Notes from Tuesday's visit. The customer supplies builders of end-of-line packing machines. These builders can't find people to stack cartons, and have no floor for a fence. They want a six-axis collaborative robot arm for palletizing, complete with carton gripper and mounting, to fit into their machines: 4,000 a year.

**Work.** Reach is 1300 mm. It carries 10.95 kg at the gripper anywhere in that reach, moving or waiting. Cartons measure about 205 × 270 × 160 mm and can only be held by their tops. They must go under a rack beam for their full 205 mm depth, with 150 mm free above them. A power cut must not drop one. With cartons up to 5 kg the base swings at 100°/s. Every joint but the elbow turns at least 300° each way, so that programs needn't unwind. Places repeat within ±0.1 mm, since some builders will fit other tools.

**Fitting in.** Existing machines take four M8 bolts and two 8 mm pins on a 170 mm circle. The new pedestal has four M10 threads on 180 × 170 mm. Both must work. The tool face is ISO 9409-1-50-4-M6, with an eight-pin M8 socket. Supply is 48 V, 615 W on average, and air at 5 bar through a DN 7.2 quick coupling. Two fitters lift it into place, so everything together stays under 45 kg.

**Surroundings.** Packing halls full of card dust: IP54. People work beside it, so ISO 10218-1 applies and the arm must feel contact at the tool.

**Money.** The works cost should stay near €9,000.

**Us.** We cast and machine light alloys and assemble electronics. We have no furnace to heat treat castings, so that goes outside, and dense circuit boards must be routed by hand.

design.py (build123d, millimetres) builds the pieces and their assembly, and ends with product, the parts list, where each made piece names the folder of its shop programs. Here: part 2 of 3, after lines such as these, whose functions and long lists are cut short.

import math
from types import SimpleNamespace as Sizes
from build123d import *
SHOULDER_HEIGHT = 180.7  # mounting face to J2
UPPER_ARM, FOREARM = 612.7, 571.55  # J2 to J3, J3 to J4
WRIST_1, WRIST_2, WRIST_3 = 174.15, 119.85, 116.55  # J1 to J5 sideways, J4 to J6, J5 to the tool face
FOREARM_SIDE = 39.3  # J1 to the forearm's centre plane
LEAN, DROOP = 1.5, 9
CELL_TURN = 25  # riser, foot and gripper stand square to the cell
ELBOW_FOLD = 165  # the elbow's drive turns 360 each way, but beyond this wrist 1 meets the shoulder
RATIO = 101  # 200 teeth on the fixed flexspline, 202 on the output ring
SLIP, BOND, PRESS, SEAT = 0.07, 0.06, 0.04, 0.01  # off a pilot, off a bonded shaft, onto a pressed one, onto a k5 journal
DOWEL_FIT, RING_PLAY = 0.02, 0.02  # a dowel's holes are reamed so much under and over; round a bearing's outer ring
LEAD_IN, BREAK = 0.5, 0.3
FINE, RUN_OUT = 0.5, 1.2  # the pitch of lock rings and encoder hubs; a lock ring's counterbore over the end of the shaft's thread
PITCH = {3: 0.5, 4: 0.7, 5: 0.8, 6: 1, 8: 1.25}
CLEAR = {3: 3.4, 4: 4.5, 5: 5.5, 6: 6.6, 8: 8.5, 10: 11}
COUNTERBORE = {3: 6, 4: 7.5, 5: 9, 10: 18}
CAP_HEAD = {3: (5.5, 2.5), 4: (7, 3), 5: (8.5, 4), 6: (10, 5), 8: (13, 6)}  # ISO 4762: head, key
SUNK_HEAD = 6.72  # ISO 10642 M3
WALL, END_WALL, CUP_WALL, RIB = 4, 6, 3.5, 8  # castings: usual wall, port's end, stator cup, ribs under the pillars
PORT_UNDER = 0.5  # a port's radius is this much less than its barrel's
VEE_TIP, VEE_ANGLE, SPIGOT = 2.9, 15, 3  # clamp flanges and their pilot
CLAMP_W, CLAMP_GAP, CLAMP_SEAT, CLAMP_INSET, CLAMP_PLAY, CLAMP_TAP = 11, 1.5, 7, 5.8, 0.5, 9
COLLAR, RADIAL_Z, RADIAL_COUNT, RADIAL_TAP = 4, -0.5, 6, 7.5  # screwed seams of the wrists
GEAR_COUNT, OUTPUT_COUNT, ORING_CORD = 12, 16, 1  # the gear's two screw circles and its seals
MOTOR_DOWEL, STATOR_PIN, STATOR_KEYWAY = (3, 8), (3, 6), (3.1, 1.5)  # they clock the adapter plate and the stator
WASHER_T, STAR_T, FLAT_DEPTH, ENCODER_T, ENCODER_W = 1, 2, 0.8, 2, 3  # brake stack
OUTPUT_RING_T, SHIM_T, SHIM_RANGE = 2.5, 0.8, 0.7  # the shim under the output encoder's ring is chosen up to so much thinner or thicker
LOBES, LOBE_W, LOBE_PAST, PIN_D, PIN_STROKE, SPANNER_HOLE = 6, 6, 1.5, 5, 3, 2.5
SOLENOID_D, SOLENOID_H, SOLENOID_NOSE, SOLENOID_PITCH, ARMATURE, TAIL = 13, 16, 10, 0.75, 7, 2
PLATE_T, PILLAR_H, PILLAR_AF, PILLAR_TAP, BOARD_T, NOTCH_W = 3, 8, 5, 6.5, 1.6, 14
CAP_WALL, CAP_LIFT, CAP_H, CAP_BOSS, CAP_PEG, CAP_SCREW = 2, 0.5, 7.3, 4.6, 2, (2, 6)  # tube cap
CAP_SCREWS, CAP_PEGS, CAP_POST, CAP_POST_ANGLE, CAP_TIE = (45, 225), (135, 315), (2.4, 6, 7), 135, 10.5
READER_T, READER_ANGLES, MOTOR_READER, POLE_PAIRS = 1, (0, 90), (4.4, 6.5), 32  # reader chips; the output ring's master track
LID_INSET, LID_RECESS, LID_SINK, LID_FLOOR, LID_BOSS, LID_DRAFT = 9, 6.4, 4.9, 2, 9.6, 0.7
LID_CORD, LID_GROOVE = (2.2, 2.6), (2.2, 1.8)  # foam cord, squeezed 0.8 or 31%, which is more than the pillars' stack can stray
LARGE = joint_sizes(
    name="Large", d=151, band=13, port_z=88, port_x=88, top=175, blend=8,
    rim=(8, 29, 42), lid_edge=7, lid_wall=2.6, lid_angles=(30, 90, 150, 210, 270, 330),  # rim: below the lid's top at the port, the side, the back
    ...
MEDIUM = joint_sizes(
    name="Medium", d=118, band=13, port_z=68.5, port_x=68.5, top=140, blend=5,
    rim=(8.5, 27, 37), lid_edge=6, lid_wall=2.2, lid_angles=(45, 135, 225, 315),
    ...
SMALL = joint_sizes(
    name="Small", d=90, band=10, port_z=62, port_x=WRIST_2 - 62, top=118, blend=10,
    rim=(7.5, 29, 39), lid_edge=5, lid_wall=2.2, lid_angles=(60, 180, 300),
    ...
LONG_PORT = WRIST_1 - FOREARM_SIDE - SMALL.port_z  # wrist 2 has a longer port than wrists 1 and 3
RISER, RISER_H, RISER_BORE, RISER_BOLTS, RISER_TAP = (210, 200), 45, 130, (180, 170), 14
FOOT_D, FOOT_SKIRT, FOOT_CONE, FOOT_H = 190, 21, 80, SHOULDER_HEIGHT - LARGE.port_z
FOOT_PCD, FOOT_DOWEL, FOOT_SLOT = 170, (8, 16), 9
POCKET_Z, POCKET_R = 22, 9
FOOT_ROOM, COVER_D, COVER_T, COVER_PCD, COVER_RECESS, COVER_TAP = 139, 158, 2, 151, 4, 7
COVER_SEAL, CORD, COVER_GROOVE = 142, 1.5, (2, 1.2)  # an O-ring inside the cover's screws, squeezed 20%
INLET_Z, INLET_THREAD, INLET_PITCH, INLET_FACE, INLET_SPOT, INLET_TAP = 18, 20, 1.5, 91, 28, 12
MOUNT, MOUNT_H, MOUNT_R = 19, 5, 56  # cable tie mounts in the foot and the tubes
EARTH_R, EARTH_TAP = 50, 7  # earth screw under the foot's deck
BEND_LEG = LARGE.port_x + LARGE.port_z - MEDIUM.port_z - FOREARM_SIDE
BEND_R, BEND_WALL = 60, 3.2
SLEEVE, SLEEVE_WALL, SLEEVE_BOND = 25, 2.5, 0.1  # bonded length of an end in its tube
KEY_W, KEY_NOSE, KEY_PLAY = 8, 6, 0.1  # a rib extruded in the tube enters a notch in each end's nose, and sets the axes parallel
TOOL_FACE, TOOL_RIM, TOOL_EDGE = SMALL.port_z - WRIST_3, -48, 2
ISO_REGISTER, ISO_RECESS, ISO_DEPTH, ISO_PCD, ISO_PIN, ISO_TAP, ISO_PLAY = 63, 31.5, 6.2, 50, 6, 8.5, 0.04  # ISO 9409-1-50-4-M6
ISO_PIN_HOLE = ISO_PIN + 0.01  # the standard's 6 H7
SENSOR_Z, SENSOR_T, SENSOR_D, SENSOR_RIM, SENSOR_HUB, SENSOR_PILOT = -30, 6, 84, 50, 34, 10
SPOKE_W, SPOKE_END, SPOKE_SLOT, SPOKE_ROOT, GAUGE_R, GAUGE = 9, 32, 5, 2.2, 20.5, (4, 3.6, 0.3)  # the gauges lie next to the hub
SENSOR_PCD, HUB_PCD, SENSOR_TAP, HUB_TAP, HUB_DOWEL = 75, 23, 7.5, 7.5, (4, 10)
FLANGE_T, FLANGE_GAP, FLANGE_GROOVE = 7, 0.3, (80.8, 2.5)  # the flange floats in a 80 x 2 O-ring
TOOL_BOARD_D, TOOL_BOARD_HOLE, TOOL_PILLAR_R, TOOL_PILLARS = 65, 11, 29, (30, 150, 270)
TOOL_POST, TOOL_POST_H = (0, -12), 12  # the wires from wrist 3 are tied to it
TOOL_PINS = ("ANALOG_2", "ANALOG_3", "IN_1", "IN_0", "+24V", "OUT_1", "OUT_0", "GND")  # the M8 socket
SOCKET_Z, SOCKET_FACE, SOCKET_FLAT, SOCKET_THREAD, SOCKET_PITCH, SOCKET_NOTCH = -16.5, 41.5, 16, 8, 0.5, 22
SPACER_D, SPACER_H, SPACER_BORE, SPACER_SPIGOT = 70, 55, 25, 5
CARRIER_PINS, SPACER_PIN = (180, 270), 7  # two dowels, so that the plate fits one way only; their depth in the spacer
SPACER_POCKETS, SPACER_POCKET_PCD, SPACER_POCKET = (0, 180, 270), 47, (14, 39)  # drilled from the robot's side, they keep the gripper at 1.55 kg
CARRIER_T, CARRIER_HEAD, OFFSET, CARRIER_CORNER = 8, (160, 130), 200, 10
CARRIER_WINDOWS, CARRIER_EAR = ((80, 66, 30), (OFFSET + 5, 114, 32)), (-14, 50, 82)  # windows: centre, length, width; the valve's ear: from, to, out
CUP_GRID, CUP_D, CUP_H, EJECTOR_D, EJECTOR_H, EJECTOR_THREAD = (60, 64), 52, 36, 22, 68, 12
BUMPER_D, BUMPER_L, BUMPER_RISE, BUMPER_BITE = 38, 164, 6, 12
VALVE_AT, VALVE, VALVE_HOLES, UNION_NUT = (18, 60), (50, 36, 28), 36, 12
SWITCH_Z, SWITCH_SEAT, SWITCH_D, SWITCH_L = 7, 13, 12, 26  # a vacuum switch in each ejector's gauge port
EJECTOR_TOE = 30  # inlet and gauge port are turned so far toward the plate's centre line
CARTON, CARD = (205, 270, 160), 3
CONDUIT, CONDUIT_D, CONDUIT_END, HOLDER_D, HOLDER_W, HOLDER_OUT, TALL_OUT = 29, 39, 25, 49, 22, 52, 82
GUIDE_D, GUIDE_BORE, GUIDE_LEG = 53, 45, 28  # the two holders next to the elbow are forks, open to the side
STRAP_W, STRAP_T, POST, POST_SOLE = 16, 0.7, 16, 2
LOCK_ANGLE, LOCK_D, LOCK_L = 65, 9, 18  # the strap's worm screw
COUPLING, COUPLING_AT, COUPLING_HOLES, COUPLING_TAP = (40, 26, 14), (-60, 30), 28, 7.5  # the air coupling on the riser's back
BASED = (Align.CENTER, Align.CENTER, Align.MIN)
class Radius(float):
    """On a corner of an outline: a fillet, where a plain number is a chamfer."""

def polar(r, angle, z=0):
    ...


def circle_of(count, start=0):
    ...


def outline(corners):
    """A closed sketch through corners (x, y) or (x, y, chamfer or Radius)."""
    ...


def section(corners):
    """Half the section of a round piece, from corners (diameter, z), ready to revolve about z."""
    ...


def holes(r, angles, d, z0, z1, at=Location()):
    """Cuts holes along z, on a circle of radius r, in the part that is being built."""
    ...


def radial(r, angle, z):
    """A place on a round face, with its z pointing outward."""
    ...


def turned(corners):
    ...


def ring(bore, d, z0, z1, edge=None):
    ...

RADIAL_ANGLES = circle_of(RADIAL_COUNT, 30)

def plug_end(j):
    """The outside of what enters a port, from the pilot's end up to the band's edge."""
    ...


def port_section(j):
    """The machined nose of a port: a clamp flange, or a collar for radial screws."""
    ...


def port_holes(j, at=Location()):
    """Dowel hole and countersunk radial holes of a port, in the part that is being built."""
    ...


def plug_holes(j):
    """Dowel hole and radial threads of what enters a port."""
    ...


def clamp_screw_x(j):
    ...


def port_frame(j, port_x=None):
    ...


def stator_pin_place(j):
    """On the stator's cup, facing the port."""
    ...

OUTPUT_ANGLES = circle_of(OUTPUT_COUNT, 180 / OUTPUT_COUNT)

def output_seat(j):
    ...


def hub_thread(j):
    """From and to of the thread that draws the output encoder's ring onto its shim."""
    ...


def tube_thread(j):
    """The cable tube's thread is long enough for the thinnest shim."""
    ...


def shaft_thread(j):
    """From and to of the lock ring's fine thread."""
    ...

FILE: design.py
def make_brake_pin():
    """The solenoid's plunger with its hardened bolt, drawn in: the brake is off. With the lid off, the knob on its tail frees the joint by hand."""
    knob = SOLENOID_H + PIN_STROKE + 1
    return turned([(0, -PLATE_T), (PIN_D, -PLATE_T, BREAK), (PIN_D, 2 + PIN_STROKE), (ARMATURE, 2 + PIN_STROKE), (ARMATURE, 12), (TAIL, 12), (TAIL, knob),
                   (2 * TAIL, knob), (2 * TAIL, knob + 2, BREAK), (0, knob + 2)])


# ================================================================ standard parts
def socket_screw(corners, key, top, depth):
    with BuildPart() as screw:
        revolve(section(corners))
        with BuildSketch(Plane.XY.offset(top)):
            RegularPolygon(key / 2, 6, major_radius=False)
        extrude(amount=-depth, mode=Mode.SUBTRACT)
    return screw.part


def make_cap_screw(d, length):
    head, key = CAP_HEAD[d]
    return socket_screw([(0, -length), (d, -length, 0.12 * d), (d, 0), (head, 0), (head, d, 0.1 * d), (0, d)], key, d, 0.55 * d)


def make_button_screw(length):
    return socket_screw([(0, -length), (3, -length, 0.36), (3, 0), (5.7, 0), (5.7, 0.25), (5.2, 0.66), (2.6, 1.65), (0, 1.65)], 2, 1.65, 1)


def make_sunk_screw(length):
    return socket_screw([(0, -length), (3, -length, 0.3), (3, (3 - SUNK_HEAD) / 2), (SUNK_HEAD, 0), (0, 0)], 2, 0, 1.3)


def make_wafer_screw(d, length):
    return socket_screw([(0, -length), (d, -length, 0.2 * d), (d, 0), (2 * d, 0), (2 * d, 0.4 * d, 0.1 * d), (0, 0.4 * d)], 0.65 * d, 0.4 * d, 0.5 * d)


def make_nut():
    """ISO 4032 M3."""
    with BuildPart() as nut:
        with BuildSketch():
            RegularPolygon(2.75, 6, major_radius=False, rotation=30)
            Circle(1.5, mode=Mode.SUBTRACT)
        extrude(amount=2.4)
    return nut.part


def make_dowel(d, length):
    return turned([(0, 0), (d, 0, 0.1 * d), (d, length, 0.1 * d), (0, length)])


def make_oring(bore, cord):
    with BuildPart() as seal:
        Torus((bore + cord) / 2, cord / 2)
    return seal.part


def pillar_floor(height):
    """Where a pillar's female thread ends."""
    return max(height - 7, 3)


def make_pillar(height, stud):
    """Hexagon pillar, M3 male below and female above."""
    with BuildPart() as pillar:
        with BuildSketch():
            RegularPolygon(PILLAR_AF / 2, 6, major_radius=False, rotation=30)
        extrude(amount=height)
        with Locations((0, 0, -stud)):
            Cylinder(1.5, stud, align=BASED)
        holes(0, [0], 3, height, pillar_floor(height))
    return pillar.part


# ================================================================ riser, foot, tubes and bend
FOOT_BOLTS, FOOT_PINS, COVER_SCREWS = circle_of(4, 45), (90, 270), circle_of(4, 20)
FOOT_DECK, FOOT_PIN_DEPTH = FOOT_H - LARGE.band / 2 - END_WALL, FOOT_DOWEL[1] / 2 + 1
COUPLING_SEAT = Pos(COUPLING_AT[0], RISER[1] / 2, COUPLING_AT[1]) * Rot(-90, 0, 0)


def make_riser_block():
    with BuildPart() as riser:
        Box(*RISER, RISER_H, align=BASED)
        fillet(riser.edges().filter_by(Axis.Z), 3)
        holes(0, [0], RISER_BORE, 0, RISER_H)
        holes(FOOT_PCD / 2, FOOT_BOLTS, 8, RISER_H, RISER_H - RISER_TAP)
        holes(FOOT_PCD / 2, FOOT_PINS, FOOT_DOWEL[0] - DOWEL_FIT, RISER_H, RISER_H - FOOT_DOWEL[1] / 2)
        holes(COUPLING_HOLES / 2, circle_of(2), 4, 0, -COUPLING_TAP, COUPLING_SEAT)
        with Locations((0, 0, RISER_H)), GridLocations(*RISER_BOLTS, 2, 2):
            CounterBoreHole(CLEAR[10] / 2, COUNTERBORE[10] / 2, 11)
    return riser.part


def foot_section():
    j = LARGE
    return [(COVER_D + 0.4, 0, BREAK), (FOOT_D, 0, LEAD_IN), (FOOT_D, FOOT_SKIRT, Radius(12)), (j.d - 1, FOOT_CONE, Radius(12)), (j.d - 1, FOOT_H - j.band / 2),
            (j.neck, FOOT_H - j.band / 2), *[(c[0], FOOT_H + c[1], *c[2:]) for c in port_section(j)[2:]],
            (j.throat, FOOT_DECK, LEAD_IN), (FOOT_ROOM - 4, FOOT_DECK, Radius(4)), (FOOT_ROOM, COVER_RECESS), (COVER_D + 0.4, COVER_RECESS)]


def pocket_corner():
    """The bolt pockets are square corners with a round back; this is x and y of their walls."""
    return FOOT_PCD / 2 * math.cos(math.radians(45)) - POCKET_R


def pin_slot(angle):
    with BuildSketch() as slot, PolarLocations(FOOT_PCD / 2, 1, angle):
        SlotOverall(FOOT_SLOT, FOOT_DOWEL[0] + DOWEL_FIT)
    return slot.sketch


def make_foot():
    wall = pocket_corner()
    with BuildPart() as foot:
        revolve(section(foot_section()))
        with BuildSketch(Plane.XY.offset(POCKET_Z)):
            with GridLocations(3 * wall, 3 * wall, 2, 2):
                RectangleRounded(wall, wall, POCKET_R)
        extrude(amount=FOOT_CONE - POCKET_Z + 3, mode=Mode.SUBTRACT)
        holes(FOOT_PCD / 2, FOOT_BOLTS, CLEAR[8], 0, POCKET_Z)
        holes(FOOT_PCD / 2, FOOT_PINS[:1], FOOT_DOWEL[0] + DOWEL_FIT, 0, FOOT_PIN_DEPTH)
        extrude(pin_slot(FOOT_PINS[1]), FOOT_PIN_DEPTH, mode=Mode.SUBTRACT)
        seal = COVER_SEAL + CORD
        revolve(section(ring(seal - COVER_GROOVE[0], seal + COVER_GROOVE[0], COVER_RECESS, COVER_RECESS + COVER_GROOVE[1])), mode=Mode.SUBTRACT)
        holes(COVER_PCD / 2, COVER_SCREWS, 3, COVER_RECESS, COVER_RECESS + COVER_TAP)
        holes(EARTH_R, [60], 4, FOOT_DECK, FOOT_DECK + EARTH_TAP)
        inlet = radial(INLET_FACE, 0, INLET_Z)
        holes(0, [0], INLET_SPOT, 0, 10, inlet)
        holes(0, [0], INLET_THREAD, 0, -INLET_TAP, inlet)
        holes(0, [0], INLET_THREAD - INLET_PITCH, 0, -30, inlet)
        port_holes(LARGE, Pos(0, 0, FOOT_H))
    return foot.part


def make_foot_cover():
    with BuildPart() as cover:
        Cylinder(COVER_D / 2, COVER_T, align=BASED)
        holes(COVER_PCD / 2, COVER_SCREWS, CLEAR[3], 0, COVER_T)
    return cover.part


def make_base_socket():
    """M23 panel socket with an M20 x 1.5 shank; z = 0 on the spot face."""
    with BuildPart() as socket:
        revolve(section([(0, -9), (INLET_THREAD, -9, 1), (INLET_THREAD, 0), (27, 0), (27, 22, 1), (23, 22), (23, 38, 1), (19, 38), (19, 24), (0, 24)]))
        with BuildSketch(Plane.XY.offset(6)):
            RegularPolygon(13.6, 6, major_radius=False)
        extrude(amount=8)
    return socket.part


def make_tie_mount(t=None):
    """The wires run over it along x; in a tube its foam pad follows the sleeve's bore."""
    with BuildPart() as mount:
        Box(MOUNT, MOUNT, 2, align=BASED)
        Box(8, 8, MOUNT_H, align=BASED)
        with Locations((0, 0, 2)):
            Box(4, MOUNT, 1.6, align=BASED, mode=Mode.SUBTRACT)
        if t:
            with Locations((0, 0, t.seat / 2 - SLEEVE_WALL)):
                Cylinder(t.seat / 2 - SLEEVE_WALL, MOUNT, rotation=(0, -90, 0), mode=Mode.INTERSECT)
    return mount.part


def tube_section(t, bore):
    end = [(bore, SLEEVE + 1), (t.seat, SLEEVE + 1), (t.seat, 0, LEAD_IN), (t.d, 0)]
    return end + [(c[0], t.length - c[1], *c[2:]) for c in reversed(end)]


def make_tube(t):
    with BuildPart() as tube:
        revolve(section(tube_section(t, t.d - 2 * t.wall)))
        with Locations((t.seat / 2 - SLEEVE_WALL, 0, t.length / 2)):
            Box(SLEEVE_WALL, KEY_W, t.length - 2 * (SLEEVE + 1), align=(Align.MIN, Align.CENTER, Align.CENTER))
    return tube.part


def tube_end_section(e):
    """A seam's plug, the flare down to the tube, the sleeve that is bonded in the tube, and the nose that the tube's rib keys."""
    j, t = e.joint, e.tube
    brim, end, bore, throat = j.d - 2 * PORT_UNDER, e.length + SLEEVE, t.seat - 2 * SLEEVE_WALL, j.pilot - (8 if j.clamped else 24)
    deck, nose = j.band / 2 + (END_WALL - 1 if j.clamped else 0), t.d - 2 * t.wall - 0.6
    return [(throat, plug_end(j)[0][1], LEAD_IN), *plug_end(j), (brim, j.band / 2), (brim, e.brim, Radius(2)), (t.d, e.cone, Radius(e.blend)), (t.d, e.length),
            (t.seat - SLEEVE_BOND, e.length), (t.seat - SLEEVE_BOND, end - 1), (nose, end), (nose, end + KEY_NOSE, LEAD_IN), (bore, end + KEY_NOSE, BREAK),
            (bore, deck, Radius(3)), (throat, deck, LEAD_IN)]


def make_tube_end(e):
    with BuildPart() as end:
        revolve(section(tube_end_section(e)))
        plug_holes(e.joint)
        with Locations(Rot(0, 0, e.key) * Pos(e.tube.seat / 2, 0, e.length + SLEEVE + 0.5)):
            Box(4 * SLEEVE_WALL, KEY_W + KEY_PLAY, KEY_NOSE, align=BASED, mode=Mode.SUBTRACT)
    return end.part


BEND_PORTS = (Rot(180, 0, 180), Pos(BEND_LEG, 0, BEND_LEG) * Rot(0, 90, 0) * Rot(0, 0, 180))  # toward J3, toward the forearm


def bend_body(r, short):
    """A quarter bend of radius r that stops short of both seams."""
    straight = BEND_LEG - BEND_R
    with BuildPart() as body:
        with BuildSketch(Plane.XY.offset(straight)):
            Circle(r)
        revolve(axis=Axis((BEND_R, 0, straight), (0, 1, 0)), revolution_arc=90)
        for port in BEND_PORTS:
            with Locations(port * Pos(0, 0, -max(straight, short))):
                Cylinder(r + (short > straight), abs(straight - short), align=BASED, mode=Mode.ADD if short < straight else Mode.SUBTRACT)
    return body.part


def bend_room():
    j = MEDIUM
    with BuildPart() as room:
        add(bend_body(j.r - PORT_UNDER - BEND_WALL, j.band / 2 + END_WALL - 1))
        with Locations(*[port * Pos(0, 0, -j.band - 1) for port in BEND_PORTS]):
            Cylinder(j.throat / 2, 2 * j.band, align=BASED)
    return room.part


def make_elbow_bend():
    j = MEDIUM
    with BuildPart() as bend:
        add(bend_body(j.r - PORT_UNDER, j.band / 2))
        add(bend_room(), mode=Mode.SUBTRACT)
        for port in BEND_PORTS:
            add(port * turned(port_section(j)))
            port_holes(j, port)
    return bend.part


# ================================================================ tool end
SENSOR_SCREWS, HUB_SCREWS, HUB_PINS, ISO_SCREWS, SPOKES = circle_of(6), circle_of(4, 45), circle_of(2), circle_of(4, 45), circle_of(3, 90)
# Each spoke has a bending bridge on top and one on its side: six readings for three forces and three torques.
GAUGES = [Rot(0, 0, a) * place for a in SPOKES for place in (Pos(GAUGE_R, 0, SENSOR_Z), Pos(GAUGE_R, SPOKE_W / 2, SENSOR_Z - SENSOR_T / 2) * Rot(-90, 0, 0))]
TOOL_SOCKET = radial(SOCKET_FACE, 90, SOCKET_Z)


def tool_body_section():
    j = SMALL
    return [(SENSOR_D, TOOL_RIM, LEAD_IN), (j.d, TOOL_RIM, TOOL_EDGE), (j.d, j.face), (j.under_band, j.face), *port_section(j)[2:], (j.throat, SENSOR_Z, BREAK), (SENSOR_D, SENSOR_Z)]


def make_tool_body():
    with BuildPart() as body:
        revolve(section(tool_body_section()))
        holes(SENSOR_PCD / 2, SENSOR_SCREWS, 4, SENSOR_Z, SENSOR_Z + SENSOR_TAP)
        with BuildSketch(Plane(TOOL_SOCKET)):
            Rectangle(SOCKET_FLAT, SMALL.d)
        extrude(amount=5, mode=Mode.SUBTRACT)
        holes(0, [0], SOCKET_THREAD, 0, -10, TOOL_SOCKET)
        port_holes(SMALL)
    return body.part


def sensor_windows():
    with BuildSketch() as windows:
        Circle(SENSOR_RIM / 2)
        with PolarLocations(SPOKE_END / 2, len(SPOKES), SPOKES[0]):
            Rectangle(SPOKE_END, SPOKE_W + 2 * SPOKE_SLOT)
            Rectangle(SPOKE_END, SPOKE_W, mode=Mode.SUBTRACT)
        Circle(SENSOR_HUB / 2, mode=Mode.SUBTRACT)
        fillet([v for v in windows.vertices() if abs(v.Y) > 0.01], SPOKE_ROOT)
    return windows.sketch


def force_flexure_section():
    return ring(SENSOR_PILOT, SENSOR_D - SLIP, SENSOR_Z - SENSOR_T, SENSOR_Z, LEAD_IN)


def make_force_flexure():
    """Rim and hub, joined by three spokes that carry the strain gauges; 54 Nm of tilt bends them with 210 MPa."""
    under = SENSOR_Z - SENSOR_T
    with BuildPart() as flexure:
        revolve(section(force_flexure_section()))
        extrude(Pos(0, 0, under) * sensor_windows(), SENSOR_T, mode=Mode.SUBTRACT)
        holes(SENSOR_PCD / 2, SENSOR_SCREWS, CLEAR[4], under, SENSOR_Z)
        holes(HUB_PCD / 2, HUB_SCREWS, CLEAR[5], under, SENSOR_Z)
        holes(HUB_PCD / 2, HUB_PINS, HUB_DOWEL[0] + DOWEL_FIT, under, SENSOR_Z)
        holes(TOOL_PILLAR_R, TOOL_PILLARS, 3, under, SENSOR_Z)
    return flexure.part


def tool_flange_section():
    hub, back, d = SENSOR_Z - SENSOR_T, TOOL_RIM + FLANGE_T, SENSOR_D - 2 * FLANGE_GAP
    floor, low, high = FLANGE_GROOVE[0], TOOL_RIM + (FLANGE_T - FLANGE_GROOVE[1]) / 2, TOOL_RIM + (FLANGE_T + FLANGE_GROOVE[1]) / 2
    return [(0, TOOL_FACE + ISO_DEPTH), (ISO_RECESS, TOOL_FACE + ISO_DEPTH), (ISO_RECESS, TOOL_FACE, LEAD_IN), (ISO_REGISTER - ISO_PLAY, TOOL_FACE, LEAD_IN),
            (ISO_REGISTER - ISO_PLAY, TOOL_RIM), (d, TOOL_RIM, BREAK), (d, low), (floor, low), (floor, high), (d, high), (d, back, LEAD_IN),
            (SENSOR_HUB, back), (SENSOR_HUB, hub, BREAK), (SENSOR_PILOT - SLIP, hub), (SENSOR_PILOT - SLIP, hub + SPIGOT, LEAD_IN), (0, hub + SPIGOT)]


def make_tool_flange():
    with BuildPart() as flange:
        revolve(section(tool_flange_section()))
        holes(ISO_PCD / 2, ISO_SCREWS, 6, TOOL_FACE, TOOL_FACE + ISO_TAP)
        holes(ISO_PCD / 2, [90], ISO_PIN_HOLE, TOOL_FACE, TOOL_FACE + ISO_DEPTH)
        holes(HUB_PCD / 2, HUB_SCREWS, 5, SENSOR_Z - SENSOR_T, SENSOR_Z - SENSOR_T - HUB_TAP)
        holes(HUB_PCD / 2, HUB_PINS, HUB_DOWEL[0] - DOWEL_FIT, SENSOR_Z - SENSOR_T, SENSOR_Z - SENSOR_T - HUB_DOWEL[1] / 2)
    return flange.part


def make_tool_board():
    with BuildPart() as board:
        with BuildSketch():
            Circle(TOOL_BOARD_D / 2)
            Circle(TOOL_BOARD_HOLE / 2, mode=Mode.SUBTRACT)
            with Locations(TOOL_POST):
                Circle(1.6, mode=Mode.SUBTRACT)
            with Locations((0, SOCKET_NOTCH + 10)):
                RectangleRounded(NOTCH_W - 2, 20, 3, mode=Mode.SUBTRACT)
        extrude(amount=BOARD_T)
        holes(TOOL_PILLAR_R, TOOL_PILLARS, 3.2, 0, BOARD_T)
    return board.part


def make_tool_socket():
    """M8 eight-pin panel socket to IEC 61076-2-104; z = 0 on its seat."""
    with BuildPart() as socket:
        revolve(section([(0, -6), (SOCKET_THREAD, -6, BREAK), (SOCKET_THREAD, 0), (10, 0), (10, 2, BREAK), (8, 2), (8, 11, LEAD_IN), (6, 11), (6, 4), (0, 4)]))
        with Locations((0, 0, 0), *[polar(1.9, a) for a in circle_of(len(TOOL_PINS) - 1)]):
            Cylinder(0.3, 10, align=BASED)
    return socket.part


# ================================================================ gripper, dress pack and carton
CARRIER_Z = -SPACER_H - CARRIER_T
CUPS = [(OFFSET + sx * CUP_GRID[0] / 2, sy * CUP_GRID[1] / 2) for sy in (-1, 1) for sx in (-1, 1)]
VALVE_SCREWS = [(VALVE_AT[0] + s * VALVE_HOLES / 2, VALVE_AT[1]) for s in (-1, 1)]


def gripper_spacer_section():
    pilot, low = ISO_RECESS - ISO_PLAY, -SPACER_H - SPACER_SPIGOT
    return [(SPACER_BORE, low, LEAD_IN), (pilot, low, LEAD_IN), (pilot, -SPACER_H), (SPACER_D, -SPACER_H, 1), (SPACER_D, 0, 1),
            (pilot, 0), (pilot, SPACER_SPIGOT, LEAD_IN), (SPACER_BORE, SPACER_SPIGOT, LEAD_IN)]


def make_gripper_spacer():
    with BuildPart() as spacer:
        revolve(section(gripper_spacer_section()))
        holes(ISO_PCD / 2, ISO_SCREWS, CLEAR[6], 0, -SPACER_H)
        holes(SPACER_POCKET_PCD / 2, SPACER_POCKETS, SPACER_POCKET[0], 0, -SPACER_POCKET[1])
        holes(ISO_PCD / 2, [90], ISO_PIN - DOWEL_FIT, 0, -SPACER_PIN)
        holes(ISO_PCD / 2, CARRIER_PINS, ISO_PIN - DOWEL_FIT, -SPACER_H, SPACER_PIN - SPACER_H)
    return spacer.part


def carrier_corners():
    neck, side, near, far = SPACER_D / 2, CARRIER_HEAD[1] / 2, OFFSET - CARRIER_HEAD[0] / 2, OFFSET + CARRIER_HEAD[0] / 2
    r, (ear_0, ear_1, ear) = Radius(CARRIER_CORNER), CARRIER_EAR
    return [(-neck, -neck, Radius(neck - 1)), (near, -neck, r), (near, -side, r), (far, -side, r), (far, side, r), (near, side, r), (near, neck, r),
            (ear_1, neck, r), (ear_1, ear, r), (ear_0, ear, r), (ear_0, neck, r), (-neck, neck + ear_0 - 5, Radius(neck - 1))]


def make_carrier_plate():
    with BuildPart() as plate:
        with BuildSketch():
            add(outline(carrier_corners()))
            Circle((ISO_RECESS + 0.2) / 2, mode=Mode.SUBTRACT)
            for x, *size in CARRIER_WINDOWS:
                with Locations((x, 0)):
                    SlotOverall(*size, mode=Mode.SUBTRACT)
            with Locations(*CUPS):
                Circle((EJECTOR_THREAD + 0.5) / 2, mode=Mode.SUBTRACT)
            with Locations(*VALVE_SCREWS):
                Circle(2, mode=Mode.SUBTRACT)
        extrude(amount=CARRIER_T)
        holes(ISO_PCD / 2, ISO_SCREWS, CLEAR[6], 0, CARRIER_T)
        holes(ISO_PCD / 2, CARRIER_PINS, ISO_PIN + DOWEL_FIT, 0, CARRIER_T)
    return plate.part


SWITCH_PORT = radial(SWITCH_SEAT, 180, SWITCH_Z)


def make_ejector():
    """Stands on the carrier plate; its hollow stud goes through the plate into the cup, and its air inlet and gauge port face -x."""
    stud = -CARRIER_T - 8
    with BuildPart() as ejector:
        revolve(section([(5, stud), (EJECTOR_THREAD, stud, 0.7), (EJECTOR_THREAD, 0), (EJECTOR_D, 0), (EJECTOR_D, EJECTOR_H - 22, 1.5), (13, EJECTOR_H - 22),
                         (13, EJECTOR_H, Radius(3)), (0, EJECTOR_H), (0, 20), (5, 20)]))
        with Locations(radial(0, 180, EJECTOR_H - 7)):
            Cylinder(4.5, 16, align=BASED)
        with Locations(Pos(0, 0, 16) * Rot(90, 0, 0)):
            Cylinder(2, EJECTOR_D, mode=Mode.SUBTRACT)
        with Locations(SWITCH_PORT * FLIP):
            Cylinder(5, 5, align=BASED)
        holes(0, [0], 5, 0, -6, SWITCH_PORT)
        holes(0, [0], 2, 0, -SWITCH_SEAT, SWITCH_PORT)
    return ejector.part


def make_vacuum_switch():
    """z = 0 on its sealing ring."""
    return turned([(0, -4), (5, -4, LEAD_IN), (5, 0), (SWITCH_D, 0, 1), (SWITCH_D, SWITCH_L, 1), (0, SWITCH_L)])


def make_suction_cup():
    """Bellows cup on its threaded fitting; z = 0 under the carrier plate."""
    fold = [(CUP_D, -18), (CUP_D, -19.5), (CUP_D - 18, -26), (CUP_D, -CUP_H + 1), (CUP_D, -CUP_H)]
    return turned([(EJECTOR_THREAD, 0), (24, 0), (24, -11), *fold, (CUP_D - 4, -CUP_H), (CUP_D - 23, -26), (CUP_D - 5, -18.7), (20, -13), (5, -13), (5, -10), (EJECTOR_THREAD, -10)])


def bumper_sketch():
    """Round foam edge guard; the slot's floor lies on the plate's edge."""
    with BuildSketch() as guard:
        with Locations((BUMPER_D / 2 - BUMPER_BITE, BUMPER_RISE)):
            Circle(BUMPER_D / 2)
        Rectangle(BUMPER_D, CARRIER_T, align=(Align.MAX, Align.CENTER), mode=Mode.SUBTRACT)
    return guard.sketch


def make_bumper():
    with BuildPart() as bumper:
        extrude(bumper_sketch(), BUMPER_L / 2, both=True)
    return bumper.part


VALVE_OUTLETS = [Vector(VALVE[0] / 2 + 6, y, VALVE[2] - 8) for y in (-12, -4, 4, 12)]
VALVE_INLET = Vector(-VALVE[0] / 2 - 8, 6, VALVE[2] / 2)


def make_valve():
    """The supply hose goes over a nipple, where a union nut clamps it against the pull of the wrist's loop; the nipple swivels, and lets the twist out."""
    with BuildPart() as valve:
        Box(*VALVE, align=BASED)
        fillet(valve.edges().filter_by(Axis.Z), 2)
        with Locations(*[Pos(p) * Rot(0, -90, 0) for p in VALVE_OUTLETS]):
            Cylinder(3.5, 7, align=BASED)
        with Locations(Pos(VALVE_INLET) * Rot(0, 90, 0)):
            Cylinder(5, 9, align=BASED)
        with BuildSketch(Plane(VALVE_INLET, z_dir=(1, 0, 0))):
            RegularPolygon(UNION_NUT / 2, 6, major_radius=False)
        extrude(amount=6)
        holes(VALVE_HOLES / 2, circle_of(2), CLEAR[4], 0, VALVE[2])
    return valve.part


COUPLING_OUTLET = Pos(0, -COUPLING[1] / 2 - 10, COUPLING[2] / 2) * Rot(90, 0, 0)


def make_air_coupling():
    """z = 0 on the riser. The cell's air line snaps onto its DN 7.2 plug; a union nut clamps the arm's hose on a nipple that swivels."""
    top = COUPLING[2] + 25
    with BuildPart() as coupling:
        Box(*COUPLING, align=BASED)
        fillet(coupling.edges().filter_by(Axis.Z), 2)
        revolve(section([(0, 0), (12, 0), (12, top - 12), (9.5, top - 11), (9.5, top - 9), (12, top - 8), (12, top - 6), (10, top - 5), (10, top), (0, top)]))
        with BuildSketch(Plane(COUPLING_OUTLET)):
            RegularPolygon(UNION_NUT / 2, 6, major_radius=False)
        extrude(amount=-COUPLING[1] / 2)
        holes(0, [0], 7.2, COUPLING[2] / 2 - 3, top)
        holes(0, [0], 4, 0, -COUPLING[1], COUPLING_OUTLET)
        holes(COUPLING_HOLES / 2, circle_of(2), CLEAR[4], 0, COUPLING[2])
    return coupling.part


def make_strap(t):
    """Steel band round a tube and over the sole of a conduit holder, with the worm screw that draws it tight."""
    with BuildPart() as strap:
        for more, mode in ((STRAP_T, Mode.ADD), (0, Mode.SUBTRACT)):
            r, corner = t.d / 2 + more, Vector(t.d / 2 + POST_SOLE + more, POST / 2 + 1)
            leaves = polar(r, math.degrees(math.atan2(corner.Y, corner.X) + math.acos(r / corner.length)))
            with BuildSketch():
                with BuildLine():
                    ThreePointArc(leaves, (-r, 0), (leaves.X, -leaves.Y))
                    Polyline((leaves.X, -leaves.Y), (corner.X, -corner.Y), corner, leaves)
                make_face()
            extrude(amount=STRAP_W / 2, both=True, mode=mode)
        lock = Rot(0, 0, LOCK_ANGLE) * Pos(t.d / 2 + STRAP_T + LOCK_D / 2 + 0.5, 0) * Rot(90, 0, 0)
        with Locations(lock):
            Cylinder(LOCK_D / 2, LOCK_L)
            with Locations((0.5 - LOCK_D / 2, 0)):
                Box(3, STRAP_W - 2, LOCK_L)
        with BuildSketch(Plane(lock).offset(LOCK_L / 2)):
            RegularPolygon(3.5, 6, major_radius=False)
        extrude(amount=5)
    return strap.part


def make_conduit_holder():
    with BuildPart() as holder:
        Cylinder(HOLDER_D / 2, HOLDER_W)
        Box(HOLDER_D / 2 + 2, POST, HOLDER_W, align=(Align.MAX, Align.CENTER, Align.CENTER))
        Box(HOLDER_D / 2 + 6, 10, HOLDER_W - 6, align=(Align.MIN, Align.CENTER, Align.CENTER))
        Cylinder(CONDUIT_D / 2, HOLDER_W, mode=Mode.SUBTRACT)
    return holder.part


def make_conduit_guide():
    """The conduit slides through this fork as the elbow folds, and swings out of it when the elbow bends backward."""
    with BuildPart() as guide:
        with BuildSketch():
            Rectangle(HOLDER_D / 2 + 2, POST, align=(Align.MAX, Align.CENTER))
            for d, mode in ((GUIDE_D, Mode.ADD), (GUIDE_BORE, Mode.SUBTRACT)):
                Circle(d / 2, mode=mode)
                Rectangle(d, GUIDE_LEG, align=(Align.CENTER, Align.MAX), mode=mode)
        extrude(amount=HOLDER_W / 2, both=True)
        fillet(guide.edges().filter_by(Axis.Z).group_by(Axis.Y)[0], 1.5)
    return guide.part


def make_holder_post(out):
    """The holder's metal foot, with a slot for the strap."""
    with BuildPart() as post:
        with Locations((-out, 0)):
            Box(out - HOLDER_D / 2 - 2, POST, HOLDER_W, align=(Align.MIN, Align.CENTER, Align.CENTER))
        with Locations((POST_SOLE - out, 0)):
            Box(out - HOLDER_D / 2 - 2 - 2 * POST_SOLE, POST, STRAP_W + 1, align=(Align.MIN, Align.CENTER, Align.CENTER), mode=Mode.SUBTRACT)
    return post.part


def make_carton():
    with BuildPart() as carton:
        Box(*CARTON)
        Box(*[size - 2 * CARD for size in CARTON], mode=Mode.SUBTRACT)
    return carton.part


# ================================================================ where each copy stands, what it moves with, and when it goes in
PIECES, PLACES, BODIES, JOINS, JOINTS, COUPLES, DRIVES, STOPS = {}, {}, {"base": []}, [], [], [], [], []
FLIP = Rot(180, 0, 0)
UP, DOWN = (0, 0, 1), (0, 0, -1)
BRIGHT, GREY, BLUE, BLACK = "aluminium", "#77797c paint", "#8fbbdc plastic", "black plastic"
# The castings are solution treated and aged to T6 before they are machined.
WROUGHT, CAST, SHEET = "aluminium 6061-T6", "aluminium A356", "aluminium 5052-H32"


def point(frame, *at):
    return [round(c, 3) for c in (frame * Pos(*(at or (0, 0, 0)))).position]


def way(frame, direction=UP):
    return [round(c, 6) for c in (frame * Pos(Vector(direction))).position - frame.position]


def thread(male, d, z0, z1, pitch=None, at=Location()):
    return {"male": male, "d": d, "pitch": pitch or PITCH[d], "from": point(at, 0, 0, z0), "to": point(at, 0, 0, z1)}

def made(name, material, finish, **more):
    PIECES[name] = {"folder": name.lower().replace(" ", "_"), "material": material, "finish": finish, **more}
    return name


def bought(name, what, material=None, finish=None, grams=None, **more):
    PIECES[name] = {"bought": what, **{k: v for k, v in (("material", material), ("finish", finish), ("grams", grams)) if v}, **more}
    return name


def cap_screw(d, length):
    """Every screw of the arm goes in with threadlocker, but for those of the lids."""
    return bought(f"Screw M{d}x{length}", f"ISO4762 M{d}x{length}")


def button_screw(length):
    return bought(f"Button screw M3x{length}", f"ISO7380 M3x{length}", finish="stainless steel")


def dowel(d, length):
    return bought(f"Dowel {d}x{length}", f"ISO2338 {d}x{length}")


def pillar(height, stud, kind="Pillar"):
    return bought(f"{kind} {height}", f"hexagon spacer M3 x {height}, female and male, stud {stud}", "brass", "brass", round(0.15 * height + 0.3, 1),
                  threads=[thread(True, 3, 0, -stud), thread(False, 3, height, pillar_floor(height))])


def put(piece, body, *places):
    """Adds copies of a piece to a body, and gives their names."""
    first = len(PLACES.setdefault(piece, [])) + 1
    PLACES[piece] += places
    names = [f"{piece}-{first + k}" for k in range(len(places))]
    BODIES.setdefault(body, []).extend(names)
    return names


def join(how, copies, other):
    JOINS.extend([copy, other[0], how] for copy in copies)


def step(copies, frame, direction=UP, travel=40):
    return {"put": copies, "from": way(frame, direction), "travel": travel}


def group(name, first, *steps):
    return {"group": name, "steps": [{"put": first}, *steps]}


def around(frame, r, angles, z, turn=Location()):
    return [frame * Rot(0, 0, a) * Pos(r, 0, z) * turn for a in angles]


def put_bearing(b, place, inner_body, outer_body):
    what = f"ball bearing {b.name}-2RS, {b.bore} x {b.d} x {b.w}"
    return (put(bought(f"Bearing {b.name} inner ring", what, "bearing steel 100Cr6", "steel", round(0.4 * b.grams, 1)), inner_body, place),
            put(bought(f"Bearing {b.name} outer ring", what, "bearing steel 100Cr6", "steel", round(0.6 * b.grams, 1)), outer_body, place))


def put_motor(m):
    """Stator, rotor shaft in its bearings, and the adapter plate that closes the motor.
    The shaft goes in on a mandrel through its bore, which keeps the magnets off the stator until both bearings are home."""
    j, at, b = m.size, m.at, m.size.bearing
    motor = f"frameless servo motor {j.stator_d} x {j.stack}, 48 V {j.amps} A, {j.motor}"
    m.stator = put(bought(f"{j.name} stator", motor, "electrical steel", "copper", j.grams.stator), m.case, at)
    m.shaft = put(made(f"{j.name} motor shaft", "alloy steel 42CrMo4", "steel", threads=[thread(True, j.thread, *shaft_thread(j), FINE)]), m.spinner, at)
    m.rotor = put(bought(f"{j.name} rotor", motor, "steel", "blackened steel", j.grams.rotor), m.spinner, at)
    front, rear = (put_bearing(b, at * Pos(0, 0, z), m.spinner, m.case) for z in (j.bearing_z, j.ceiling))
    snap_ring = put(bought(f"{j.name} snap ring", f"snap ring WR {b.bore} for shafts, {j.snap_ring.t} thick", "spring steel", "blackened steel", j.grams.snap_ring, flexible=True),
                    m.spinner, at)
    preload = {"6808": "disc spring, 74 N", "6806": "disc spring, 94 N", "6705": "wave washer, four waves, 15 N"}[b.name]
    key = put(dowel(*STATOR_PIN), m.case, at * stator_pin_place(j) * Pos(0, 0, BREAK - CUP_WALL - STATOR_KEYWAY[1]))
    pin = put(dowel(*MOTOR_DOWEL), m.case, at * Pos(polar(j.gear_pcd / 2, j.dowel_angle, j.web_z - MOTOR_DOWEL[1] / 2)))
    spring = put(bought(f"{j.name} bearing spring", f"{preload}, for bearing {b.name}", "spring steel", "blackened steel", flexible=True), m.case, at * Pos(0, 0, j.ceiling + b.w))
    adapter = put(made(f"{j.name} adapter plate", WROUGHT, BRIGHT), m.case, at)
    seal = put(bought(f"{j.name} shaft seal", f"shaft seal {b.bore} x {b.d} x {j.seal_w}", "rubber NBR", "black rubber", 5), m.case, at * Pos(0, 0, j.seal_top) * FLIP)
    tube_seal = put(bought(f"{j.name} tube seal", "shaft seal {} x {} x {}".format(*j.tube_seal), "rubber NBR", "black rubber", 1.5), m.spinner,
                    at * Pos(0, 0, j.gear_z + 2 + j.tube_seal[2]) * FLIP)
    join("press", key + pin, m.housing)
    join("glue", m.stator, m.housing)
    join("glue", m.rotor, m.shaft)
    join("glue", front[1], adapter)
    join("press", front[0] + rear[0] + tube_seal, m.shaft)
    join("press", seal, adapter)
    return [step(key, at, (1, 0, 0)), step(pin, at, DOWN, j.top), step(m.stator, at, DOWN, j.top),
            group(f"{m.name} shaft", m.shaft, step(m.rotor, at, UP, 80), step(rear[0] + rear[1], at), step(front[0] + front[1], at, DOWN, 60),
                  {"put": snap_ring, "in_place": "opened"}, step(tube_seal, at, DOWN)),
            group(f"{m.name} adapter", adapter, step(seal, at, DOWN)),
            step(spring, at, DOWN, j.top), step([f"@{m.name} shaft"], at, DOWN, j.top), step([f"@{m.name} adapter"], at, DOWN, 80)]


def put_gear(m):
    """The strain wave unit with its crossed roller bearing, and the output flange with the cable tube.
    While the wave generator is pressed on, the shaft's far end stands on an anvil through the open lid side, so that no bearing takes the force."""
    j, at, out, g = m.size, m.at, m.out, m.size.grams
    unit = f"strain wave reducer size {j.frame}, high torque hat type with crossed roller bearing, 200 and 202 teeth"
    tapped = [thread(False, j.screw, j.spline_top, j.spline_top + 2.6 * j.screw, at=Pos(polar(j.spline_pcd / 2, a))) for a in OUTPUT_ANGLES]
    m.flexspline = put(bought(f"{j.name} flexspline", unit, "steel", "steel", g.flex), m.case, at)
    m.wave = put(bought(f"{j.name} wave generator", unit, "steel", "steel", g.wave), m.spinner, at)
    m.spline = put(bought(f"{j.name} circular spline", unit, "ductile iron", "blackened steel", g.spline), m.driven, out)
    rest = (put(bought(f"{j.name} roller outer ring", unit, "steel", "blackened steel", g.outer), m.case, at)
            + put(bought(f"{j.name} output seal", unit, "rubber NBR", "black rubber", 6), m.case, at * Pos(0, 0, j.spline_top))
            + put(bought(f"{j.name} roller inner ring", unit, "steel", "steel", g.inner, threads=tapped), m.driven, out))
    inner_seal, outer_seal = (put(bought(f"Gear seal {bore}", f"ORING {bore}x{ORING_CORD}", "rubber NBR", "black rubber", 0.3), body, at * Pos(0, 0, z))
                              for bore, body, z in zip(j.o_rings, (m.driven, m.case), (j.gear_z + 0.4, j.gear_top - 0.4)))
    gear_screws = put(cap_screw(j.screw, j.gear_screw), m.case, *around(at, j.gear_pcd / 2, circle_of(GEAR_COUNT, j.gear_start), j.spline_top, FLIP))
    m.flange = put(made(f"{j.name} output flange", WROUGHT, BRIGHT), m.driven, out)
    m.tube = put(made(f"{j.name} cable tube", WROUGHT, BRIGHT, threads=[thread(True, j.hub_thread, *tube_thread(j), FINE)]), m.driven, out)
    track = put(bought(f"{j.name} seal track", f"inner ring IR {j.track_bore} x {j.tube_d} x {j.track_w} for shaft seals, 60 HRC, plunge ground to Ra 0.3",
                       "bearing steel 100Cr6", "steel", g.track), m.driven, out)
    output_screws = put(cap_screw(j.screw, j.output_screw), m.driven, *around(out, j.spline_pcd / 2, OUTPUT_ANGLES, output_seat(j), FLIP))
    wear_ring = put(made(f"{j.name} wear ring", "PTFE", "white plastic"), m.case, at)
    join("press", m.wave, m.shaft)
    join("press", track + m.flange, m.tube)
    return [group(f"{m.name} gear", m.flexspline + m.wave + m.spline + rest, step(outer_seal, at)), step([f"@{m.name} gear"], at, DOWN, 70),
            step(gear_screws, at, DOWN, 80), step(inner_seal, at, DOWN),
            group(f"{m.name} output", m.tube, step(track, at, DOWN), step(m.flange, at, DOWN)),
            step([f"@{m.name} output"], at, DOWN, j.top), step(output_screws, at, DOWN, 50), step(wear_ring, at, DOWN)]


def put_brake(m):
    """The slipping star on the motor shaft, and the solenoid pin in its plate."""
    j, at, n = m.size, m.at, m.size.name
    spacer, friction = made(f"{n} brake spacer", "stainless steel 304", "stainless steel"), made(f"{n} friction washer", "phosphor bronze", "bronze")
    spring = bought(f"{n} brake spring", f"disc spring {j.lock_d - 2} x {j.brake_seat + 0.4} x {j.spring.t}, {j.spring.free} high", "spring steel", "blackened steel", flexible=True)
    lock = made(f"{n} lock ring", WROUGHT, BRIGHT, threads=[thread(False, j.thread, j.stop_z + RUN_OUT, shaft_thread(j)[1], FINE)])
    star, slipping = made(f"{n} brake star", "steel C45", "steel"), f"{m.name} star"
    stack = [(spacer, j.brake_z), (friction, j.star_z - WASHER_T), (star, j.star_z), (friction, j.star_z + STAR_T),
             (spacer, j.star_z + STAR_T + WASHER_T), (spring, j.lock_z - j.spring.fitted), (lock, 0)]
    between_lobes = Rot(0, 0, j.brake_angle + 180 / LOBES)
    stack = [put(piece, slipping, at * between_lobes * Pos(0, 0, z)) if piece == star else put(piece, m.spinner, at * Pos(0, 0, z)) for piece, z in stack]
    motor_ring = put(bought(f"{n} motor encoder ring", f"magnetic encoder ring {j.lock_d}, poles 2 wide", "steel", "blackened steel", 7), m.spinner, at)
    m.plate = put(made(f"{n} brake plate", SHEET, BRIGHT), m.case, at * Pos(0, 0, j.plate_z))
    unit, seat = "locking solenoid 12 V 2 W with return spring, hardened bolt and hand release", at * Pos(polar(j.pin_r, j.brake_angle, j.plate_z + PLATE_T))
    m.solenoid = put(bought("Brake solenoid", unit, "steel", "zinc steel", 13, threads=[thread(True, SOLENOID_NOSE, 0, -PLATE_T, SOLENOID_PITCH)]), m.case, seat)
    pin = put(bought("Brake pin", unit, "steel", "steel", 3.7), f"{m.name} brake pin", seat)
    join("glue", motor_ring, stack[-1])
    JOINTS.append({"name": slipping, "type": "hinge", "on": m.spinner, "moves": slipping, "at": point(at, 0, 0, j.star_z), "axis": way(at), "holds_by": stack[3] + stack[2]})
    JOINTS.append({"name": f"{m.name} brake", "type": "slide", "on": m.case, "moves": f"{m.name} brake pin", "at": point(seat), "axis": way(at, DOWN),
                   "range": [0, PIN_STROKE], "holds_by": m.solenoid + pin})
    STOPS.extend({"joint": f"{m.name} brake", "at": end, "between": pin + m.solenoid} for end in (0, PIN_STROKE))
    return [*[step(copy, at, UP, 60) for copy in (*stack, motor_ring)],
            group(f"{m.name} brake", m.plate, step(m.solenoid + pin, at)), step([f"@{m.name} brake"], at, UP, 60)]


def put_board(m):
    """The wire guards, the output encoder's ring, and the drive board on its pillars, with both encoder readers underneath and the tube cap on top.
    A depth gauge across the short pillars reads the cable tube's shoulder; the shim is chosen from that, and sets the ring's air gap within 0.05.
    The cap's bearing centres the board on the cable tube before the tall pillars clamp it."""
    j, at = m.size, m.at
    m.guards = put(made("Wire guard", "PA6", BLACK), m.case, *around(at, j.guard_r, (0, j.lead_angle), j.plate_z, Location(Plane.YZ)))
    short = put(pillar(PILLAR_H, 8), m.case, *around(at, j.pillar_r, j.lid_angles, j.plate_z + PLATE_T))
    shim = put(bought(f"{j.name} encoder shim", f"shim ring {j.hub_thread} x {j.hub_d}, {SHIM_T - SHIM_RANGE:.1f} to {SHIM_T + SHIM_RANGE:.1f} thick in steps of 0.05",
                      "stainless steel 304", "stainless steel"), m.driven, at)
    output_ring = put(bought(f"{j.name} output encoder ring", f"absolute magnetic encoder ring {j.output_ring_d}, two tracks of 32 and 31 pole pairs, on a threaded hub",
                             "steel", "blackened steel", 10, threads=[thread(False, j.hub_thread, *hub_thread(j), FINE)]), m.driven, at)
    m.board = put(made(f"{j.name} drive board", "FR4", "green plastic"), m.case, at * Pos(0, 0, j.board_z))
    # One count of 19 bits is 0.016 at full reach. The field of such narrow poles dies away within a few mm, so neither ring disturbs the other's reader.
    chips = (("Motor encoder reader", "AS5304 incremental magnetic encoder chip"), (f"{j.name} output encoder reader", f"{j.reader.name} two-track absolute magnetic encoder chip, 19 bits"))
    readers = [put(bought(*chip, "plastic", BLACK, 0.1), m.case, at * Pos(polar(r, angle, j.board_z - READER_T)))[0] for chip, r, angle in zip(chips, j.tracks, READER_ANGLES)]
    m.cap = put(made(f"{j.name} tube cap", "PBT-GF30", BLACK), m.case, at * Pos(0, 0, j.board_top))
    support = put_bearing(j.support, at * Pos(0, 0, j.board_top + CAP_LIFT), m.driven, m.case)
    screws = put(bought("Cap screw", "thread-forming screw 2 x 6, wafer head", "stainless steel 304", "stainless steel", 0.2, threads=[thread(True, CAP_SCREW[0], 0, -CAP_SCREW[1], -0.8)]),
                 m.case, *around(at, j.cap_screw_r, CAP_SCREWS, j.board_z, FLIP))
    tall = put(pillar(j.lid_pillar, 6), m.case, *around(at, j.pillar_r, j.lid_angles, j.board_top))
    join("solder", readers, m.board)
    join("press", support[1], m.cap)
    return [step(m.guards, at, UP, 60), step(short, at, UP, 60), step(shim, at, UP, 60), step(output_ring, at, UP, 60),
            group(f"{m.name} cap", m.cap, step(support[0] + support[1], at, DOWN)),
            group(f"{m.name} board", m.board, step(readers, at, DOWN), step([f"@{m.name} cap"], at), step(screws, at, DOWN)),
            step([f"@{m.name} board"], at, UP, 60), step(tall, at)]


def put_lid(m):
    j, at = m.size, m.at
    seal = put(bought(f"{j.name} lid seal", f"closed-cell EPDM foam sealing ring {j.d - 5}, cord {LID_CORD[0]} x {LID_CORD[1]}", "foam", "black rubber", 1), m.case, at)
    lid = put(made(f"{j.name} lid", "PC-ABS", BLUE), m.case, at)
    screws = put(bought("Lid screw", "button head sealing screw M3 x 8, rubber ring under the head", "stainless steel 304", "stainless steel", 0.6, threads=[thread(True, 3, 0, -8)]),
                 m.case, *around(at, j.pillar_r, j.lid_angles, j.top - LID_SINK))
    return [step(seal, at), step(lid, at, UP, 60), step(screws, at)]


def put_joint(name, j, at, out, case, driven, carries_case, centre, port_x=None, reach=360):
    """One drive module. at: the housing's place; out: the output flange's; centre: the middle of its range, from the pose drawn."""
    m = Sizes(name=name, size=j, at=at, out=out, case=case, driven=driven, spinner=f"{name} rotor", port=at * port_frame(j, port_x))
    on, moves = (driven, case) if carries_case else (case, driven)
    JOINTS.append({"name": name, "type": "hinge", "on": on, "moves": moves, "at": point(at), "axis": way(at), "range": [centre - reach, centre + reach]})
    JOINTS.append({"name": m.spinner, "type": "hinge", "on": case, "moves": m.spinner, "at": point(at, 0, 0, j.core_z), "axis": way(at)})
    m.housing = put(made("Long housing" if port_x else f"{j.name} housing", CAST, GREY), case, at)
    m.built = group(f"{name} module", m.housing, *put_motor(m), *put_gear(m), *put_brake(m), *put_board(m))
    m.module = [f"@{name} module"]
    COUPLES.append({"follows": m.spinner, "drive": name, "ratio": -RATIO if carries_case else RATIO, "unit": True,
                    "between": m.wave + (m.flexspline if carries_case else m.spline)})
    DRIVES.append({"joint": name, "by": m.stator + m.rotor, "rated": j.rated, "peak": j.peak, "speed": j.speed, "brake": True})
    return m


def put_seam(j, at, body, port, arriving, direction=UP):
    """Closes the seam at a port: dowel, the piece that arrives, clamp or radial screws, and the flat ring stretched over them."""
    pin = put(dowel(*j.dowel), body, at * Pos(j.dowel_r, 0, j.face - j.dowel[1] / 2))
    join("press", pin, port)
    if direction == UP:
        steps = [step(pin, at, UP, 20), step(arriving, at)]
    else:
        steps = [group(f"{port[0]} with dowel", arriving, step(pin, at, UP, 20)), step([f"@{port[0]} with dowel"], at, DOWN)]
    if j.clamped:
        sides = [at * Rot(0, 0, a) for a in circle_of(2)]
        steps += [step(put(made(f"{j.name} clamp half", "aluminium 7075-T6", BRIGHT), body, side), side, (0, 1, 0), j.r + 10) for side in sides]
        seats = [side * Pos(clamp_screw_x(j), CLAMP_SEAT, 0) * Rot(-90, 0, 0) for side in sides]
        steps += [step(put(cap_screw(5, 16), body, seat), seat, UP, 50) for seat in seats]
    else:
        seats = [at * radial(j.under_band / 2, a, RADIAL_Z) for a in RADIAL_ANGLES]
        steps += [step(put(bought("Sunk screw M3x10", "ISO10642 M3x10"), body, seat), seat, UP, 14) for seat in seats]
    # The flat ring is endless: it is parked on the port before the seam closes, and slid over it last
    BANDS.append({"put": put(made(f"{j.name} flat ring", "rubber NBR", "black rubber"), body, at), "in_place": "opened"})
    return steps


def put_mount(name, body, on, at):
    mount = put(bought(name, f"adhesive cable tie mount {MOUNT} x {MOUNT}", "PA6", "white plastic", 1), body, at)
    join("glue", mount, on)
    MOUNTS[mount[0]] = at
    return step(mount, at, UP, 25) if body == "base" else {"put": mount, "path": [way(at, (0, 0, 30)), way(at, (80, 0, 0))]}


def put_tube(name, t, body, ends):
    """A tube with an end bonded in each mouth. ends: name, sizes and the port that each enters."""
    tube = put(made(name, WROUGHT, BRIGHT), body, ends[0][2] * Pos(0, 0, ends[0][1].length))
    fittings = [put(made(end, WROUGHT, BRIGHT), body, port) for end, _, port in ends]
    join("glue", fittings[0] + fittings[1], tube)
    mounts = [put_mount(f"{name} tie mount", body, fitting, port * radial(t.seat / 2 - SLEEVE_WALL, 180, e.length + SLEEVE / 2) * FLIP) for fitting, (_, e, port) in zip(fittings, ends)]
    return group(name.lower(), tube, *[step(fitting, end[2], DOWN) for fitting, end in zip(fittings, ends)], *mounts)


def frame(origin, z_dir, x_dir):
    return Location(Plane(origin=origin, x_dir=x_dir, z_dir=z_dir))


X, Y, Z = Vector(1, 0, 0), Vector(0, 1, 0), Vector(0, 0, 1)
ALONG_UPPER, ALONG_FORE = Z.rotate(Axis.Y, LEAN), X.rotate(Axis.Y, DROOP)
SHOULDER = Vector(0, LARGE.port_x + LARGE.port_z, RISER_H + SHOULDER_HEIGHT)
ELBOW = SHOULDER + ALONG_UPPER * UPPER_ARM
BEND = ELBOW - Y * (MEDIUM.port_z + BEND_LEG)
WRIST = BEND + ALONG_FORE * FOREARM
CROSS = WRIST + Y * (WRIST_1 - FOREARM_SIDE)
HAND = CROSS + X * WRIST_2
ELBOW_BENT = 90 + DROOP - LEAN

CELL = Rot(0, 0, CELL_TURN)
FOOT_AT = CELL * Pos(0, 0, RISER_H)
FOOT_PORT = FOOT_AT * Pos(0, 0, FOOT_H)
HOUSINGS = [frame(FOOT_PORT.position, Z, Y), frame(SHOULDER - Y * LARGE.port_z, Y, ALONG_UPPER), frame(ELBOW - Y * MEDIUM.port_z, Y, -ALONG_UPPER),
            frame(WRIST + Y * SMALL.port_z, -Y, -ALONG_FORE), frame(CROSS + X * SMALL.port_z, -X, -Y), frame(HAND - Z * SMALL.port_z, Z, -X)]
BEND_AT = frame(HOUSINGS[2].position, -Y, ALONG_FORE)
BEND_IN, BEND_OUT = (BEND_AT * port for port in BEND_PORTS)
TOOL_AT = Pos(HOUSINGS[5].position) * CELL
GRIPPER_AT = TOOL_AT * Pos(0, 0, TOOL_FACE)
BANDS, MOUNTS = [], {}

riser = put(made("Riser block", WROUGHT, BRIGHT), "base", CELL)
J1 = put_joint("base", LARGE, HOUSINGS[0], FOOT_PORT, "shoulder link", "base", True, CELL_TURN + 90)
J2 = put_joint("shoulder", LARGE, HOUSINGS[1], J1.port, "upper arm", "shoulder link", True, -LEAN)
J3 = put_joint("elbow", MEDIUM, HOUSINGS[2], BEND_IN, "upper arm", "forearm", False, -ELBOW_BENT, reach=ELBOW_FOLD)
J4 = put_joint("wrist 1", SMALL, HOUSINGS[3], HOUSINGS[4] * port_frame(SMALL, LONG_PORT), "forearm", "wrist 1 link", False, DROOP)
J5 = put_joint("wrist 2", SMALL, HOUSINGS[4], HOUSINGS[5] * port_frame(SMALL), "wrist 1 link", "wrist 2 link", False, -90, port_x=LONG_PORT)
J6 = put_joint("wrist 3", SMALL, HOUSINGS[5], TOOL_AT, "wrist 2 link", "tool", False, -CELL_TURN)
MODULES = (J1, J2, J3, J4, J5, J6)


def put_foot():
    foot = put(made("Foot", CAST, BRIGHT), "base", FOOT_AT)
    inlet = FOOT_AT * radial(INLET_FACE, 0, INLET_Z)
    socket = put(bought("Base socket", "M23 hybrid panel socket, sealed to IP67, two 28 A contacts for each pole of the 48 V, earth and one data pair, with leads", "zinc", BLACK, 75,
                        threads=[thread(True, INLET_THREAD, 0, -9, INLET_PITCH)]), "base", inlet)
    earth = put(cap_screw(4, 6), "base", FOOT_AT * Pos(polar(EARTH_R, 60, FOOT_DECK)) * FLIP)
    cover = put(made("Foot cover", SHEET, BRIGHT), "base", FOOT_AT * Pos(0, 0, COVER_RECESS - COVER_T))
    seal = put(bought("Cover seal", f"ORING {COVER_SEAL}x{CORD}", "rubber NBR", "black rubber", 1), "base", FOOT_AT * Pos(0, 0, COVER_RECESS + COVER_GROOVE[1] / 2))
    return [group("foot", foot, step(socket, inlet), step(earth, FOOT_AT, DOWN, 90), step(seal, FOOT_AT, DOWN),
                  group("cover", cover, put_mount("Foot tie mount", "base", cover, FOOT_AT * Pos(MOUNT_R, 0, COVER_RECESS))), step(["@cover"], FOOT_AT, DOWN),
                  step(put(button_screw(8), "base", *around(FOOT_AT, COVER_PCD / 2, COVER_SCREWS, COVER_RECESS - COVER_T, FLIP)), FOOT_AT, DOWN))]


def put_mounting():
    pins = put(dowel(*FOOT_DOWEL), "base", *around(FOOT_AT, FOOT_PCD / 2, FOOT_PINS, -FOOT_DOWEL[1] / 2))
    washers = put(bought("Washer M8", "ISO7089 M8"), "base", *around(FOOT_AT, FOOT_PCD / 2, FOOT_BOLTS, POCKET_Z))
    bolts = put(cap_screw(8, 35), "base", *around(FOOT_AT, FOOT_PCD / 2, FOOT_BOLTS, POCKET_Z + 1.6))
    join("press", pins, riser)
    return [step(pins, CELL), step(["@foot"], CELL), step(washers, CELL), step(bolts, CELL, UP, 45)]


def put_tool_end():
    """Tool body, force sensor, ISO flange, board and socket."""
    at, under = TOOL_AT, SENSOR_Z - SENSOR_T
    body = put(made("Tool body", WROUGHT, BRIGHT), "tool", at)
    flexure = put(made("Force flexure", "aluminium 7075-T6", BRIGHT), "tool", at)
    gauges = put(bought("Strain gauge", "foil strain gauge bridge 1000 ohm with leads", "plastic", "#c8862a plastic"), "tool",
                 *[at * place for place in GAUGES])
    flange = put(made("Tool flange", WROUGHT, BRIGHT), "tool", at)
    seal = put(bought("Flange seal", "ORING 80x2", "rubber NBR", "black rubber", 1), "tool", at * Pos(0, 0, TOOL_RIM + FLANGE_T / 2))
    socket = put(bought("Tool socket", "M8 panel socket, sealed to IP67, 8 pins, 24 V 1.5 A, with leads", "brass", "chrome", 5,
                        threads=[thread(True, SOCKET_THREAD, 0, -6, SOCKET_PITCH)]), "tool", at * TOOL_SOCKET)
    pins = put(dowel(*HUB_DOWEL), "tool", *around(at, HUB_PCD / 2, HUB_PINS, under - HUB_DOWEL[1] / 2))
    deck = at * Pos(0, 0, SENSOR_Z + PILLAR_H)
    board = group("tool board", put(made("Tool board", "FR4", "green plastic"), "tool", deck),
                  step(put(pillar(TOOL_POST_H, 5, "Tie post"), "tool", deck * Pos(*TOOL_POST, BOARD_T)), at),
                  step(put(bought("Nut M3", "ISO4032 M3"), "tool", deck * Pos(*TOOL_POST) * FLIP), at, DOWN))
    join("glue", gauges, flexure)
    join("press", pins, flange)
    return group("tool end", body, group("sensor", flexure, step(gauges, at)), step(["@sensor"], at, DOWN),
                 step(put(cap_screw(4, 12), "tool", *around(at, SENSOR_PCD / 2, SENSOR_SCREWS, under, FLIP)), at, DOWN),
                 group("flange", flange, step(pins, at), {"put": seal, "in_place": "opened"}), step(["@flange"], at, DOWN),
                 step(put(cap_screw(5, 12), "tool", *around(at, HUB_PCD / 2, HUB_SCREWS, SENSOR_Z)), at, UP, 60),
                 step(put(pillar(PILLAR_H, 6, "Tool pillar"), "tool", *around(at, TOOL_PILLAR_R, TOOL_PILLARS, SENSOR_Z)), at, UP, 60), step(socket, at * TOOL_SOCKET),
                 board, step(["@tool board"], at),
                 step(put(button_screw(6), "tool", *around(at, TOOL_PILLAR_R, TOOL_PILLARS, SENSOR_Z + PILLAR_H + BOARD_T)), at))


VALVE_PLACE = GRIPPER_AT * Pos(*VALVE_AT, -SPACER_H)
CARRIER_TOP = GRIPPER_AT * Pos(0, 0, -SPACER_H)
EJECTOR_SEATS = [CARRIER_TOP * Pos(x, y) * Rot(0, 0, math.copysign(EJECTOR_TOE, y)) for x, y in CUPS]
EJECTORS, SWITCHES = [], []
